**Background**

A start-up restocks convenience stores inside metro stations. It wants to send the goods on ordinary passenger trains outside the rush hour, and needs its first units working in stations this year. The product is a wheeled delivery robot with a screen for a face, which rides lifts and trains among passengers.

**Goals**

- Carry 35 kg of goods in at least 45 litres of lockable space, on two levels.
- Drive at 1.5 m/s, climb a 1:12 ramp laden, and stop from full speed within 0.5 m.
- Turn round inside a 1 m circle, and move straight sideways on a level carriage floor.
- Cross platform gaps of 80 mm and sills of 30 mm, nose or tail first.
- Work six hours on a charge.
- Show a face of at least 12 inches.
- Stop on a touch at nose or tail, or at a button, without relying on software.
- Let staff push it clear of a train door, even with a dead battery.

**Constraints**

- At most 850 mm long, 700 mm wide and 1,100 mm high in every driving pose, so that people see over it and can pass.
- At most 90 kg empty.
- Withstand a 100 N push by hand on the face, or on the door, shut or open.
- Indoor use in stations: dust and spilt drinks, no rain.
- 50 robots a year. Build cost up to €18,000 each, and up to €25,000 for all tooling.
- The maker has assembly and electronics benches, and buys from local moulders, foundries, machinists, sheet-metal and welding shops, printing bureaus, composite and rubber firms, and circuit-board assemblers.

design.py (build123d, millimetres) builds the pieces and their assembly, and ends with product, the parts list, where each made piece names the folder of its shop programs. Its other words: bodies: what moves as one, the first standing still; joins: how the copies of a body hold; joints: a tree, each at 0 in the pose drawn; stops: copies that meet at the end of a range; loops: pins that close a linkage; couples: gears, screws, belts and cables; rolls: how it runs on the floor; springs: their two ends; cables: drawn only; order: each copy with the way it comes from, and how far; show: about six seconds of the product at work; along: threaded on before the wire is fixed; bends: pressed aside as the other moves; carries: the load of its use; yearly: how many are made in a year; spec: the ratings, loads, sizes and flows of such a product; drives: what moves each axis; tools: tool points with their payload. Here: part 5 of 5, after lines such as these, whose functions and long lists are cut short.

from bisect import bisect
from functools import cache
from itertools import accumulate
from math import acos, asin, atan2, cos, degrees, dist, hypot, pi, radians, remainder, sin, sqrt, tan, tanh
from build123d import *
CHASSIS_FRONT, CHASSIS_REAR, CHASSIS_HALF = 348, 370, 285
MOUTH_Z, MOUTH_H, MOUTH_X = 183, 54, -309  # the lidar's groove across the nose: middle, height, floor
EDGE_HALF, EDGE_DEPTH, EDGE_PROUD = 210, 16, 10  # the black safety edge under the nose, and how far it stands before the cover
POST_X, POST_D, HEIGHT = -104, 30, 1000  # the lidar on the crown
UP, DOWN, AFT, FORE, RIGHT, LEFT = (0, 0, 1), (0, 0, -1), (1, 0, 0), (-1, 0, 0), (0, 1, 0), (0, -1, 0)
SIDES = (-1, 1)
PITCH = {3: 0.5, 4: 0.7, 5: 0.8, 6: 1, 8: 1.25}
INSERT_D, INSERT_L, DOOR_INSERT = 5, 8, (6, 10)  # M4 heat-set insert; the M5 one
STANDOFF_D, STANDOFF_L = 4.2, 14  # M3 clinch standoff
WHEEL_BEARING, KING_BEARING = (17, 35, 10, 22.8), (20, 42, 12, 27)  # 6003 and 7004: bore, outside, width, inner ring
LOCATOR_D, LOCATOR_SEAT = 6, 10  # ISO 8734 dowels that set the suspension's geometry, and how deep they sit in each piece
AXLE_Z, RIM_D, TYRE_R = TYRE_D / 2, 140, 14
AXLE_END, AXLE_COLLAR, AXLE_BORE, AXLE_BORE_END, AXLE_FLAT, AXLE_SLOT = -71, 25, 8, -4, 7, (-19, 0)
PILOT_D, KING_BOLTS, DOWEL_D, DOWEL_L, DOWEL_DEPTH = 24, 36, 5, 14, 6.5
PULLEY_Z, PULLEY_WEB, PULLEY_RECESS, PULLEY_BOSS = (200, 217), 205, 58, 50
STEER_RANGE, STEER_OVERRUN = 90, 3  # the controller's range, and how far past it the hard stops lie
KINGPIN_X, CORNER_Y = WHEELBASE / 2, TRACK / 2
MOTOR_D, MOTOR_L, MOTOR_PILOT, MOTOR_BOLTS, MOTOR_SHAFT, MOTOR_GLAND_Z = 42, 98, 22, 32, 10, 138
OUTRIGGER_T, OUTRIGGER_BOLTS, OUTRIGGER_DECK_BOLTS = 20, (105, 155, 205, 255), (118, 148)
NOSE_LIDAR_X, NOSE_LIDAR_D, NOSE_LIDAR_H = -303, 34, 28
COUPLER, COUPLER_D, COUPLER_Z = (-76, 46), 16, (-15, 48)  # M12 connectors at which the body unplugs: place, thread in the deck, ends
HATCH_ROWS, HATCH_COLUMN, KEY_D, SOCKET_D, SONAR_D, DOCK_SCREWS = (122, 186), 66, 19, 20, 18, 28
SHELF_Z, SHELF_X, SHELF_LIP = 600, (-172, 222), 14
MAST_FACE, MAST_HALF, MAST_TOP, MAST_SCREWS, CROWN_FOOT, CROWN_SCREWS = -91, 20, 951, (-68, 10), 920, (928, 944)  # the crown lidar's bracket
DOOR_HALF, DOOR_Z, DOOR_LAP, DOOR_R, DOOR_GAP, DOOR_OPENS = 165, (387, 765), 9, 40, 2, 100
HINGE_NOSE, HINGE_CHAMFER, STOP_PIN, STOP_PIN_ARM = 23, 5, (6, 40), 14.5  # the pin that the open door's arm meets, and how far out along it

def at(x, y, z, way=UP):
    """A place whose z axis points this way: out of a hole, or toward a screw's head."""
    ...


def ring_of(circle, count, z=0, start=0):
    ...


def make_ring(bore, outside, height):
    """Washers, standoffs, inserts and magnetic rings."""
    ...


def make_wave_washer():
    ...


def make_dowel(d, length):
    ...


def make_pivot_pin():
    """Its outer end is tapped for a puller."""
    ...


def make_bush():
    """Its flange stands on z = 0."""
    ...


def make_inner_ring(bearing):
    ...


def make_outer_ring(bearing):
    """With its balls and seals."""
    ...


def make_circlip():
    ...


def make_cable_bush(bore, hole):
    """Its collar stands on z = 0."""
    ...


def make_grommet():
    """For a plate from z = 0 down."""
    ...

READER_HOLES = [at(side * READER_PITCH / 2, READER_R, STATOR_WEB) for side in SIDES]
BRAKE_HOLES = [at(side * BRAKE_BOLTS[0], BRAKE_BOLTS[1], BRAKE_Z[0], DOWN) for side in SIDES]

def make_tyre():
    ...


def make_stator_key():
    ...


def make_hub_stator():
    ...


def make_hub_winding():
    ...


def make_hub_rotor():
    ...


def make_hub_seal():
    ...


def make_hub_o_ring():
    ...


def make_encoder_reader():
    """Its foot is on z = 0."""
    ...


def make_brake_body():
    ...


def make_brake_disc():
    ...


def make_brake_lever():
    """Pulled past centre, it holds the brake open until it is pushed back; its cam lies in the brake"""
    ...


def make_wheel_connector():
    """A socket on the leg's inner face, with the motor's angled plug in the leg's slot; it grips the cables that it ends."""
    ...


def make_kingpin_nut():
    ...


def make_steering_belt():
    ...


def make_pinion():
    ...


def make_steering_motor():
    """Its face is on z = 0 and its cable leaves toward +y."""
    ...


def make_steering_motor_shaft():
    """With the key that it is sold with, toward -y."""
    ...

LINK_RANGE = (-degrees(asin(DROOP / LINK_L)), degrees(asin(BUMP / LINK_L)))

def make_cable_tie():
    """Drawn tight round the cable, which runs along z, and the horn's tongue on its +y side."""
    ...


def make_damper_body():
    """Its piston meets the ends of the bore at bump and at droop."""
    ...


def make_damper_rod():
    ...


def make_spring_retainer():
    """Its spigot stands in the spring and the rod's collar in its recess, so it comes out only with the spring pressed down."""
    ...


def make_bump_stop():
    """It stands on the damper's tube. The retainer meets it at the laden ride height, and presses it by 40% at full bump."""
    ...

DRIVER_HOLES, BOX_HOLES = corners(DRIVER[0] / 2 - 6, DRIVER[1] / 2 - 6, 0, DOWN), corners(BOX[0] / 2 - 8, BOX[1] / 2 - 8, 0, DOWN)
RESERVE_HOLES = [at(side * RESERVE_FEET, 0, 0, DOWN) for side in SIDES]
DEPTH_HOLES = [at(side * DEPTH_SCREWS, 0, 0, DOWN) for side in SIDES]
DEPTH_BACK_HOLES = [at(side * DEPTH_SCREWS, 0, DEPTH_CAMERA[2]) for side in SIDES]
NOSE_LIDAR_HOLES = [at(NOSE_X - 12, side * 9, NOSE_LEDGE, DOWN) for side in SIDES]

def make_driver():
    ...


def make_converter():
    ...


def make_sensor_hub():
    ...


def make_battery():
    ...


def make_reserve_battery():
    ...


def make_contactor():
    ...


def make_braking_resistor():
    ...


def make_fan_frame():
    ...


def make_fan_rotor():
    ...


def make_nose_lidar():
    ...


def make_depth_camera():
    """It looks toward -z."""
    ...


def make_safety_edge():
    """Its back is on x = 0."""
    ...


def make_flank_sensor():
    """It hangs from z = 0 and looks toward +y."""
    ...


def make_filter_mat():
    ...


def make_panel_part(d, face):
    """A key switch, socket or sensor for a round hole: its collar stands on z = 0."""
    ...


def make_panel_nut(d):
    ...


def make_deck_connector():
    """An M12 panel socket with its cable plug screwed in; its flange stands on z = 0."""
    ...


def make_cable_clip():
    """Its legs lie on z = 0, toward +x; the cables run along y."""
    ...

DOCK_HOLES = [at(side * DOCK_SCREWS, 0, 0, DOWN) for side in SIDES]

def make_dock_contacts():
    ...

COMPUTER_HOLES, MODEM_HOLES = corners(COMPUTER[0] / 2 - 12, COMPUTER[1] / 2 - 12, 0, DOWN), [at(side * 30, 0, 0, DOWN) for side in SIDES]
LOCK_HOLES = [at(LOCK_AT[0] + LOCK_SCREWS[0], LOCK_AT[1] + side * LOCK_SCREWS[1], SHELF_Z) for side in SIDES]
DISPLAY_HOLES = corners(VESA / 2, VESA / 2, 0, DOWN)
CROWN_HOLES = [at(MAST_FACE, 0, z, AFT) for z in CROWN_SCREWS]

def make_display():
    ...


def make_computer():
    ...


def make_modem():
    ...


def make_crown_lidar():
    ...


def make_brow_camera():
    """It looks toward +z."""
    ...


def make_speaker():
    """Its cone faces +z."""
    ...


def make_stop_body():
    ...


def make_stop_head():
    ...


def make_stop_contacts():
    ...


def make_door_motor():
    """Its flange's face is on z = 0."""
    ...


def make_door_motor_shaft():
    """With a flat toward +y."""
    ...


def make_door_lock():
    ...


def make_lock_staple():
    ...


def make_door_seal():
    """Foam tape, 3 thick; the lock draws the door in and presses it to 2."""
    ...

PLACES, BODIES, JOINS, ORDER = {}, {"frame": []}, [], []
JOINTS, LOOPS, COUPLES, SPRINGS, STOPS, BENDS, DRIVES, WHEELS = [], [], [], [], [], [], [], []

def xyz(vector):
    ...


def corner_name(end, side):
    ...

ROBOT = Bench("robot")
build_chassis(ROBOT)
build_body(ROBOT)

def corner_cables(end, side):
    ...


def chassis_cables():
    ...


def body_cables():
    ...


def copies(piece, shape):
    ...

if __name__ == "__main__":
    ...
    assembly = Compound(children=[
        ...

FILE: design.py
        *copies("Dowel 6x40", make_dowel(LOCATOR_D, OUTRIGGER_T + 2 * LOCATOR_SEAT)),  # Dowel 6x40
        *copies("Pivot pin", make_pivot_pin()),  # Pivot pin
        *copies("Stop pin", make_dowel(*STOP_PIN)),  # Stop pin
        *copies("Insert M4", make_ring(4, INSERT_D, -INSERT_L)),  # Insert M4
        *copies("Insert M5", make_ring(5, DOOR_INSERT[0], -DOOR_INSERT[1])),  # Insert M5
        *copies("Standoff", make_ring(3, STANDOFF_D, STANDOFF_L)),  # Standoff
        *copies("Hub O-ring", make_hub_o_ring()),  # Hub O-ring
        *copies("Wave washer", make_wave_washer()),  # Wave washer
        *copies("Wheel bearing inner", make_inner_ring(WHEEL_BEARING)),  # Wheel bearing inner
        *copies("Wheel bearing outer", make_outer_ring(WHEEL_BEARING)),  # Wheel bearing outer
        *copies("Kingpin bearing inner", make_inner_ring(KING_BEARING)),  # Kingpin bearing inner
        *copies("Kingpin bearing outer", make_outer_ring(KING_BEARING)),  # Kingpin bearing outer
        *copies("Bore circlip", make_circlip()),  # Bore circlip
        *copies("Kingpin nut", make_kingpin_nut()),  # Kingpin nut
        *copies("Bush", make_bush()),  # Bush
        *copies("Grommet", make_grommet()),  # Grommet
        *copies("Axle grommet", make_cable_bush(6.2, AXLE_BORE)),  # Axle grommet
        *copies("Tyre", make_tyre()),  # Tyre
        *copies("Stator key", make_stator_key()),  # Stator key
        *copies("Hub seal", make_hub_seal()),  # Hub seal
        *copies("Hub stator", make_hub_stator()),  # Hub stator
        *copies("Hub winding", make_hub_winding()),  # Hub winding
        *copies("Hub rotor", make_hub_rotor()),  # Hub rotor
        *copies("Brake body", make_brake_body()),  # Brake body
        *copies("Brake disc", make_brake_disc()),  # Brake disc
        *copies("Brake lever", make_brake_lever()),  # Brake lever
        *copies("Wheel connector", make_wheel_connector()),  # Wheel connector
        *copies("Encoder reader", make_encoder_reader()),  # Encoder reader
        *copies("Wheel encoder ring", make_ring(40, 58, 2)),  # Wheel encoder ring
        *copies("Steering encoder ring", make_ring(59, 72, 2)),  # Steering encoder ring
        *copies("Steering belt", make_steering_belt()),  # Steering belt
        *copies("Pinion", make_pinion()),  # Pinion
        *copies("Steering motor", make_steering_motor()),  # Steering motor
        *copies("Steering motor shaft", make_steering_motor_shaft()),  # Steering motor shaft
        *copies("Damper body", make_damper_body()),  # Damper body
        *copies("Damper rod", make_damper_rod()),  # Damper rod
        *copies("Spring retainer", make_spring_retainer()),  # Spring retainer
        *copies("Bump stop", make_bump_stop()),  # Bump stop
        *copies("Battery", make_battery()),  # Battery
        *copies("Reserve battery", make_reserve_battery()),  # Reserve battery
        *copies("Driver", make_driver()),  # Driver
        *copies("Converter", make_converter()),  # Converter
        *copies("Sensor hub", make_sensor_hub()),  # Sensor hub
        *copies("Contactor", make_contactor()),  # Contactor
        *copies("Braking resistor", make_braking_resistor()),  # Braking resistor
        *copies("Fan frame", make_fan_frame()),  # Fan frame
        *copies("Fan rotor", make_fan_rotor()),  # Fan rotor
        *copies("Filter mat", make_filter_mat()),  # Filter mat
        *copies("Nose lidar", make_nose_lidar()),  # Nose lidar
        *copies("Crown lidar", make_crown_lidar()),  # Crown lidar
        *copies("Depth camera", make_depth_camera()),  # Depth camera
        *copies("Brow camera", make_brow_camera()),  # Brow camera
        *copies("Safety edge", make_safety_edge()),  # Safety edge
        *copies("Flank sensor", make_flank_sensor()),  # Flank sensor
        *copies("Dock contacts", make_dock_contacts()),  # Dock contacts
        *copies("Key switch", make_panel_part(KEY_D, "key")),  # Key switch
        *copies("Release lock", make_panel_part(KEY_D, "key")),  # Release lock
        *copies("Release button", make_panel_part(KEY_D, "membrane")),  # Release button
        *copies("Charge socket", make_panel_part(SOCKET_D, "pins")),  # Charge socket
        *copies("Ultrasonic sensor", make_panel_part(SONAR_D, "membrane")),  # Ultrasonic sensor
        *copies("Panel nut M19", make_panel_nut(19)),  # Panel nut M19
        *copies("Panel nut M20", make_panel_nut(20)),  # Panel nut M20
        *copies("Panel nut M18", make_panel_nut(18)),  # Panel nut M18
        *copies("Deck connector", make_deck_connector()),  # Deck connector
        *copies("Panel nut M16", make_panel_nut(16)),  # Panel nut M16
        *copies("Cable clip", make_cable_clip()),  # Cable clip

        *copies("Cable tie", make_cable_tie()),  # Cable tie
        *copies("Computer", make_computer()),  # Computer
        *copies("Modem", make_modem()),  # Modem
        *copies("Display", make_display()),  # Display
        *copies("Speaker", make_speaker()),  # Speaker
        *copies("Door motor", make_door_motor()),  # Door motor
        *copies("Door motor shaft", make_door_motor_shaft()),  # Door motor shaft
        *copies("Door lock", make_door_lock()),  # Door lock
        *copies("Lock staple", make_lock_staple()),  # Lock staple
        *copies("Door seal", make_door_seal()),  # Door seal
        *copies("Stop button body", make_stop_body()),  # Stop button body
        *copies("Stop button head", make_stop_head()),  # Stop button head
        *copies("Stop button nut", make_panel_nut(22)),  # Stop button nut
        *copies("Stop button contacts", make_stop_contacts()),  # Stop button contacts
    ])


def made(names, material, finish, **more):
    return {name: {"folder": name.lower().replace(" ", "_"), "material": material, "finish": finish, **more} for name in names.split(", ")}


def bought(what, material, finish, grams, threads=(), **more):
    return {"bought": what, "material": material, "finish": finish, "grams": grams, **({"threads": list(threads)} if threads else {}), **more}


def thread(d, pitch, start, end, male=False):
    return {"male": male, "d": d, "pitch": pitch, "from": xyz(start), "to": xyz(end)}


def tapped(holes, size, depth):
    return [thread(size, PITCH[size], hole.position, (hole * Pos(0, 0, -depth)).position) for hole in holes]


STANDARDS = {"Cap screw": "ISO4762", "Button screw": "ISO7380", "Countersunk screw": "ISO10642", "Set screw": "ISO4026", "Tapping screw": "TAPPING", "Lock nut": "ISO7040", "Washer": "ISO7089", "Clinch nut": "CLINCH"}
HUB_MOTOR = "frameless outer-rotor brushless motor 124 x 24, 48 V, 250 W, 5 N m, 16 N m peak, Hall sensors"
STEER_MOTOR = "brushless planetary gear motor 42 mm, 48 V, 70 W, 50:1, 60 rpm, 3.5 N m, 6.3 N m peak, Hall sensors, keyed shaft"
DOOR_MOTOR = "planetary gear motor 36 mm, 12 V, 6 rpm, 3 N m, 0.6 A, with encoder, 5 N m slip clutch, flange 46 x 36 and long shaft"
BRAKE = "slim spring-applied holding brake 12 N m, 24 V, 10 W, 94 x 19, with latching hand release"
DAMPER = "coil-over damper 146 eye to eye, 14.4 stroke, with end stops, spring retainer and 80 Shore A bump stop"
KING_PAIR = "sealed angular contact bearing 7004-B, 40 degrees, 20 x 42 x 12, 7.5 kN static"  # back to back, their load centres are 38 apart
STOP = "emergency stop switch 22 mm, 40 mm mushroom head, 2 NC, 3 A, for 3 mm panels"
FAN = "axial fan 40 x 40 x 10, 12 V, 1 W, 11 m3/h"
LOCK_UNIT = "motor-driven claw lock 12 V, 1 A, draws its staple in by 4 mm with 100 N, holds 1000 N, with door switch and cable release"
PANEL_PARTS = {
    KEY_D: ("Key switch", "key switch 19 mm, 2 positions, 1 NO, 60 V, 5 A", "chrome", 35),
    SOCKET_D: ("Charge socket", "round charge socket 20 mm, 3 pins, 60 V, 10 A", "chrome", 30),
    SONAR_D: ("Ultrasonic sensor", "ultrasonic range sensor M18, 12 V, 0.4 W, RS485", "black plastic", 25),
}
BAR, SHEET, BLACK = "aluminium 6061-T6", "aluminium 5052-H32", "black anodised"

product = {
    "name": "Metro delivery robot",
    "yearly": 50,
    "pieces": {
        **made("Chassis cover", "ABS", "silver paint", inside="black plastic"),
        **made("Front shell, Rear shell", "ABS", "silver paint"),
        **made("Bay tray", "ABS", "grey plastic"),
        **made("Brow, Door, Left mouth, Right mouth, Hatch frame", "PA12", "silver paint"),
        **made("Belly, Left wing, Right wing", "PA12", "white paint"),
        **made("Light post, Face lug, Lower lug, Upper lug, Seam lap", "PA12", "white plastic"),
        **made("Left light guide, Right light guide", "PETG", "white plastic"),  # clear PETG, printed solid, which looks milky white
        **made("Left belt guard, Right belt guard, Left cable cup, Right cable cup, Cable reel", "PA12", "black plastic"),
        **made("Face window", "PC", "black plastic"),  # smoked: black until the display lights behind it
        **made("Bezel", "ABS", "#dcdde0 plastic"),
        **made("Slit screen", "acrylic", "black plastic"),  # it passes the lidar's infrared
        **made("Neck seal, Lid gasket", "foam", "black foam"),
        **made("Skid", "acetal (POM)", "black plastic"),
        **made("Hub drum, Hub cover, Fork, Carrier, Motor plate, Lower link, Upper link, Pivot bracket, Outrigger, Bumper beam", BAR, BLACK),
        **made("Steering pulley, Battery rail, Riser, Post, Hinge post, Hinge block, Door arm", BAR, "aluminium"),
        **made("Floor, Left wall, Right wall, Nose bracket", SHEET, BLACK),
        **made("Deck, Bulkhead, Bay floor, Service lid, Roof, Bay wall, Hinge wall, Bay front, Shelf, Display bracket, Lidar mast", SHEET, "aluminium"),
        **made("Hatch", SHEET, "silver paint"),
        **made("Axle, Kingpin", "alloy steel 42CrMo4", "blackened steel"),
        **made("Axle cap, Cheek", "steel C45", "blackened steel"),
        **made("Spring", "spring steel", "blackened steel"),
        **made("Power board, Light board", "FR4", "green"),
        **{name: {"bought": f"{STANDARDS[kind]} {size}"} for name in PLACES for kind, _, size in [name.rpartition(" ")] if kind in STANDARDS},
        **{f"Shoulder screw 8x{length}": bought(f"shoulder screw 8 x {length}, M6, ISO 7379, 12.9", "alloy steel 12.9", "blackened steel", grams, [thread(6, 1, (0, 0, -2.6), (0, 0, -11), male=True)]) for length, grams in ((20, 15), (40, 23))},
        "Dowel": {"bought": f"ISO2338 {DOWEL_D}x{DOWEL_L}"},
        **{f"Dowel 6x{length}": bought(f"hardened dowel pin 6 m6 x {length}, steel, ISO 8734", "hardened steel", "bright steel", grams) for length, grams in ((20, 4.4), (40, 8.8))},
        "Pivot pin": bought("hardened pull dowel pin 8 m6 x 20, steel, ISO 8735", "hardened steel", "bright steel", 6.6),
        "Wave washer": bought("wave spring washer 17 x 24 x 0.25, for 17 mm shaft, 30 N", "spring steel", "bright steel", 0.43, flexible=True),
        "Stop pin": {"bought": f"ISO2338 {STOP_PIN[0]}x{STOP_PIN[1]}"},
        "Insert M4": {"bought": f"INSERT M4x{INSERT_L}"},
        "Insert M5": {"bought": f"INSERT M5x{DOOR_INSERT[1]}"},
        "Large washer M4": bought("large or penny washer ISO7093 M4, 12 x 1, zinc steel", "steel", "zinc steel", 0.8),
        "Standoff": {"bought": f"STANDOFF M3x{STANDOFF_L}"},
        "Hub O-ring": {"bought": "ORING 120x2"},
        "Wheel bearing inner": {"bought": "BEARING 6003"},
        "Wheel bearing outer": {"bought": "BEARING 6003"},
        "Kingpin bearing inner": bought(KING_PAIR, "bearing steel 100Cr6", "steel", 22),
        "Kingpin bearing outer": bought(KING_PAIR, "bearing steel 100Cr6", "steel", 45),
        "Bore circlip": bought("bore circlip DIN 472 42 x 1.75, groove 44.5 x 1.85", "spring steel", "blackened spring steel", 5.4),
        "Kingpin nut": bought("self-locking slotted nut KM4, M20 x 1", "steel", "zinc steel", 19, [thread(20, 1, (0, 0, 0), (0, 0, 6))]),
        "Bush": bought("flanged plain bush 8 x 10 x 10, flange 15, plastic", "acetal (POM)", "dark grey plastic", 0.6),
        "Grommet": bought("rubber grommet for a 25 mm hole, 25 x 19, 4 mm panel", "rubber", "black rubber", 2.6),
        "Axle grommet": bought("sleeve grommet for an 8 mm hole, 6 mm cable", "rubber", "black rubber", 0.3),
        "Tyre": bought("solid rubber tyre 175 x 66, bore 140", "rubber", "black rubber", 610),
        "Stator key": bought("parallel key DIN6885 A 6 x 6 x 14, steel C45", "steel C45", "bright steel", 3.6),
        "Hub seal": bought("rotary shaft seal 17 x 26 x 5, type A, nbr", "rubber", "black rubber", 3),
        "Hub stator": bought(HUB_MOTOR, "laminated silicon steel", "steel", 850, tapped(READER_HOLES, 3, 4)),
        "Hub winding": bought(HUB_MOTOR, "copper", "copper", 360),
        "Hub rotor": bought(HUB_MOTOR, "steel ring with neodymium magnets", "nickel", 415),
        "Brake body": bought(BRAKE, "mild steel S235", "zinc steel", 680, tapped(BRAKE_HOLES, 5, 10)),
        "Brake disc": bought(BRAKE, "steel disc with linings", "black linings", 65),
        "Brake lever": bought(BRAKE, "mild steel S235", "zinc steel", 6),
        "Wheel connector": bought("sealed hybrid motor connector, IP67: flange socket with its keyed plugs, 3 x 25 A, 8 signal and 2 brake pins", "PBT", "black plastic", 22),
        "Encoder reader": bought("magnetic encoder reading head, absolute, gap 0.2 to 1 mm, 5 V, 0.2 W", "PBT", "black plastic", 4),
        "Wheel encoder ring": bought("magnetic encoder ring 58 x 40 x 2", "stainless steel 430", "dark grey steel", 16),
        "Steering encoder ring": bought("magnetic encoder ring 72 x 59 x 2", "stainless steel 430", "dark grey steel", 16),
        "Steering belt": bought("timing belt round-tooth 5 mm, 15 wide, endless, 400 long, 80 teeth", "rubber", "black rubber", 21, flexible=True),
        "Pinion": bought("timing pulley HTD 5M, 16 teeth, 15 mm belt, bore 10 with keyway", "aluminium 6061", "aluminium", 22, tapped([at(0, 9.5, PULLEY_Z[1] + 5.5, RIGHT)], 4, 4.5)),
        "Steering motor": bought(STEER_MOTOR, "steel", "black steel", 700, tapped(ring_of(MOTOR_BOLTS, 4), 4, 8)),
        "Steering motor shaft": bought(STEER_MOTOR, "hardened steel", "steel", 28),
        "Damper body": bought(DAMPER, "aluminium 6061", BLACK, 85),
        "Damper rod": bought(DAMPER, "hardened steel", "chrome", 60),
        "Spring retainer": bought(DAMPER, "aluminium 6061", BLACK, 13),
        "Bump stop": bought(DAMPER, "polyurethane rubber", "black rubber", 4.6),
        "Battery": bought("lithium iron phosphate battery 48 V, 20 Ah, 60 A peak, in a sealed IP65 case, with protection, thermistor, 60 A fuse, two fused, diode-blocked charge ports, CAN fuel gauge and charger-present contact", "aluminium case", "dark grey paint", 10000),
        "Reserve battery": bought("lithium iron phosphate battery 48 V, 0.6 Ah, 2 A, 16 cells of AA size in a sealed case, with protection, current-limited charge input and diode output", "aluminium case", "dark grey paint", 450, tapped(RESERVE_HOLES, 4, 9)),
        "Driver": bought("two-axis brushless servo driver 48 V, 2 x 10 A, 25 A peak, CAN, IP67 with sealed plugs, safe torque off, 24 V brake outputs and a brake-release supply input", "aluminium case", BLACK, 480, tapped(DRIVER_HOLES, 4, 9)),
        "Converter": bought("DC-DC converter 48 V to 12 V, 150 W, 94%, with fused outputs", "aluminium case", "aluminium", 380, tapped(BOX_HOLES, 4, 9)),
        "Sensor hub": bought("Ethernet and USB sensor hub with inertial unit, 12 V, 3 W", "aluminium case", BLACK, 240, tapped(BOX_HOLES, 4, 9)),
        "Contactor": bought("DC contactor 72 V, 60 A, coil 12 V, 3 W, with terminal boots", "PBT", "black plastic", 120),
        "Fan frame": bought(FAN, "pbt, glass-filled", "black plastic", 10),
        "Fan rotor": bought(FAN, "pbt, glass-filled", "dark grey plastic", 7),
        "Nose lidar": bought("2D lidar 34 mm, 12 V, 1.5 W, USB", "PC", "black plastic", 50, tapped([Pos(-NOSE_LIDAR_X, 0, -MOUTH_Z) * hole for hole in NOSE_LIDAR_HOLES], 3, 8)),
        "Crown lidar": bought("360 degree lidar 30 mm, 5 V, 1.5 W, USB", "PC", "black plastic", 75, tapped([Pos(-POST_X, 0, -CROWN_FOOT) * hole for hole in CROWN_HOLES], 3, 8)),
        "Depth camera": bought("stereo depth camera 90 x 26 x 25, 5 V, 2 W, USB", "aluminium case", BLACK, 75, tapped(DEPTH_HOLES + DEPTH_BACK_HOLES, 4, 9)),
        "Brow camera": bought("stereo camera module 44 x 11, 5 V, 1 W, USB", "PC", "black plastic", 12),
        "Safety edge": bought("self-adhesive pressure-sensitive safety edge 420 x 15 x 16, with 8k2 end resistor", "rubber", "black rubber", 70),
        "Flank sensor": bought("wide-angle multi-zone time-of-flight range sensor, 100 x 60 degrees, 0.03 to 3 m, 12 V, 0.5 W, RS485, IP67", "PC", "black plastic", 30),
        "Filter mat": bought("self-adhesive filter mat G3, 70 x 70 x 6", "foam", "black foam", 1),
        "Braking resistor": bought("aluminium-housed braking resistor 3.3 ohm, 50 W, 500 J a pulse, with lead", "aluminium case", "aluminium", 35),
        "Dock contacts": bought("charging contact block, 2 poles, 60 V, 10 A", "PBT with brass pads", "brass", 45, tapped(DOCK_HOLES, 4, 9)),
        **{name: bought(what, "brass", finish, grams, [thread(d, 1, (0, 0, -1), (0, 0, -30), male=True)]) for d, (name, what, finish, grams) in PANEL_PARTS.items()},
        **{f"Panel nut M{d}": bought(f"hex lock nut M{d}x1, {d + 5} across flats, 4 high", "brass", "nickel", 7, [thread(d, 1, (0, 0, 0), (0, 0, 4))]) for d in PANEL_PARTS},
        "Release lock": bought("key cylinder 19 mm that pulls a Bowden cable, keyed different", "brass", "chrome", 45, [thread(KEY_D, 1, (0, 0, -1), (0, 0, -30), male=True)]),
        "Release button": bought("panel push button 19 mm, momentary, flush, 60 V, 5 A", "stainless steel", "steel", 25, [thread(KEY_D, 1, (0, 0, -1), (0, 0, -30), male=True)]),
        "Deck connector": bought("M12 panel socket with its plug, 8 pins, 30 V, 2 A a pin", "brass, nickel plated", "nickel", 45, [thread(COUPLER_D, 1.5, (0, 0, -1), (0, 0, COUPLER_Z[0]), male=True)]),
        "Panel nut M16": bought("hex lock nut M16x1.5, 21 across flats, 4 high", "brass", "nickel", 5, [thread(COUPLER_D, 1.5, (0, 0, 0), (0, 0, 4))]),
        "Cable clip": bought("nylon P-clip 10 mm, 10 wide, M4, black", "pa6", "black plastic", 0.9),
        "Cable tie": bought("cable tie 2.5 x 100, nylon, 80 N", "pa66", "black plastic", 0.3, flexible=True),
        "Computer": bought("fanless computer 12 V, 30 W, with CAN, Ethernet, USB and audio amplifier", "aluminium case", BLACK, 1100, tapped(COMPUTER_HOLES, 4, 9)),
        "Modem": bought("5G and Wi-Fi modem with aerials, 5 V, 4 W, USB", "aluminium case", "black paint", 180, tapped(MODEM_HOLES, 4, 9)),
        "Display": bought("13.3 inch open-frame display, 12 V, 8 W, VESA 75", "steel case", "black paint", 950, tapped(DISPLAY_HOLES, 4, 9)),
        "Speaker": bought("oval loudspeaker 66 x 54 x 16, 8 ohm, 5 W", "steel", "black paint", 60),
        "Door motor": bought(DOOR_MOTOR, "steel", "steel", 460),
        "Door motor shaft": bought(DOOR_MOTOR, "hardened steel", "steel", 18),
        "Door lock": bought(LOCK_UNIT, "steel", "zinc steel", 150, tapped(LOCK_HOLES, 4, 10)),
        "Lock staple": bought(LOCK_UNIT, "steel", "zinc steel", 12),
        "Door seal": bought("self-adhesive soft polyurethane foam tape 7 x 3", "foam", "black foam", 4),
        "Stop button body": bought(STOP, "pa6", "black plastic", 14, [thread(22, 1.5, (0, 0, -13), (0, 0, -0.5), male=True)]),
        "Stop button head": bought(STOP, "pa6", "red plastic", 14),
        "Stop button nut": bought(STOP, "pa6", "grey plastic", 4, [thread(22, 1.5, (0, 0, 0), (0, 0, 4))]),
        "Stop button contacts": bought(STOP, "pa6", "grey plastic", 28),
    },
    "bodies": BODIES,
    # Bought bushes, seals, sleeve grommets, dowels and clinch parts are drawn at the size of their holes, without their oversize
    # Every screw in metal goes in with medium thread locker
    "joins": JOINS,
    "joints": JOINTS,
    "loops": LOOPS,
    "couples": COUPLES,
    "springs": SPRINGS,
    "stops": STOPS,
    "bends": BENDS,
    "drives": DRIVES,
    "rolls": {"along": FORE, "wheels": WHEELS},
    "tools": [{"on": "Bay floor-1", "at": [0, 0, SHELF_Z], "payload_kg": 35}],
    "carries": [{"on": ["Bay tray-1"], "newtons": 200}, {"on": ["Shelf-1"], "newtons": 145}],
    # Rails
    #   48 V, 60 A peak: battery and its fuse -> 10 mm cable -> power board. The charge socket and the dock contacts go to the battery's charge ports, whose diodes keep them dead.
    #     The battery's data lead gives its charge and temperature (CAN) and tells when a charger is on, which keeps the contactor open.
    #   48 V drive bus, 28 A, 48 A peak: power board -> contactor -> power board -> a 15 A fuse and one 7 mm cable (supply, CAN, torque enable, brake release) to each of the four drivers.
    #     A relay first fills the bus through 22 ohm (2.5 A, 0.3 s). Above 57 V a chopper puts the braking resistor on it (17 A).
    #   48 V, 1 A: 5 A fuse, ahead of the key -> release button -> the drivers' brake-release inputs. While it is held the robot can be pushed.
    #     The reserve battery is charged from that fuse and feeds the same button when the main one is dead, each behind a diode; with neither, each brake has its lever.
    #   12 V, 3 A: the power board's own converter, behind the 5 A fuse and the key switch: light board, ultrasonic and flank sensors; 3.3 V from it for its controller.
    #   12 V, safe: from that, through the stop button and a switch that the safety edges hold shut: contactor coil, precharge relay, the drivers' torque enable, door motor and lock.
    #   12 V, 12 A: key switch -> power board -> converter -> sensor hub, both fans and, by the left deck connector, the computer.
    # Each corner's driver
    #   axis 1: hub motor, its Hall sensors, wheel encoder and brake (24 V) by one 6.5 mm high-flex PUR hybrid cable (3 x 1 mm2, 2 brake and 8 signal cores; for moving bends of 5 diameters),
    #     which bends in the steering's cup and is gripped by the wheel connector and on the horn. Behind the wall's clip the brake's cores leave it as a 3 mm tail;
    #     the contacts are clipped into the driver's plugs once it is threaded. The motor's and the brake's own leads plug in at the wheel connector.
    #   axis 2: steering motor by the 5 mm cable through the cheek; steering encoder by a 3 mm lead.
    # Power board: door motor and encoder (H-bridge), lock and lights (low-side switches), safety edges (comparators), ultrasonic and flank sensors (RS-485, behind a TVS array), computer and battery (CAN).
    # Stop button, or a pressed or broken safety edge: cuts the safe rail with no software, so the drives lose torque and supply, the brakes close, and door and lock stop; the computer stays on.
    # Sensor hub: nose lidar and rear depth camera; Ethernet by the right deck connector to the computer. Computer: display, front depth camera, crown lidar, brow camera, modem, both speakers.
    "cables": [c for end in SIDES for side in SIDES for c in corner_cables(end, side)] + chassis_cables() + body_cables(),
    "order": ORDER + ROBOT.steps,
    "show": [
        {"light": True, "seconds": 0.3},
        {"move": {"roll": 400}, "seconds": 1.5},
        {"move": {f"{corner_name(end, side)} steering": STEER_RANGE for end in SIDES for side in SIDES}, "seconds": 0.9},
        {"move": {f"{corner_name(end, side)} steering": 0 for end in SIDES for side in SIDES}, "seconds": 0.9},
        {"move": {f"{corner_name(-1, side)} suspension": LINK_RANGE[1] for side in SIDES}, "seconds": 0.4},
        {"move": {f"{corner_name(-1, side)} suspension": 0 for side in SIDES}, "seconds": 0.4},
        {"move": {"door": DOOR_OPENS}, "seconds": 1.4},
        {"move": {"door": 0}, "seconds": 1.2},
    ],
    "spec": {
        "size": [CHASSIS_FRONT + CHASSIS_REAR + 2 * EDGE_PROUD, 2 * CHASSIS_HALF, HEIGHT],
        "grams": 75000,
        "volts": 48,
        "run_hours": 6,
        "loads": [
            {"on": "Tyre-1", "newtons": 810, "way": UP, "at": [-KINGPIN_X, -CORNER_Y, 0]},  # a sill, at three times the laden corner's weight
            {"on": "Tyre-1", "newtons": 930, "way": AFT, "at": [-KINGPIN_X, -CORNER_Y, AXLE_Z]},  # what a 30 mm sill pushes back with that
            {"joint": "door", "newtons": 100},  # a hand on the door
        ],
    },
}
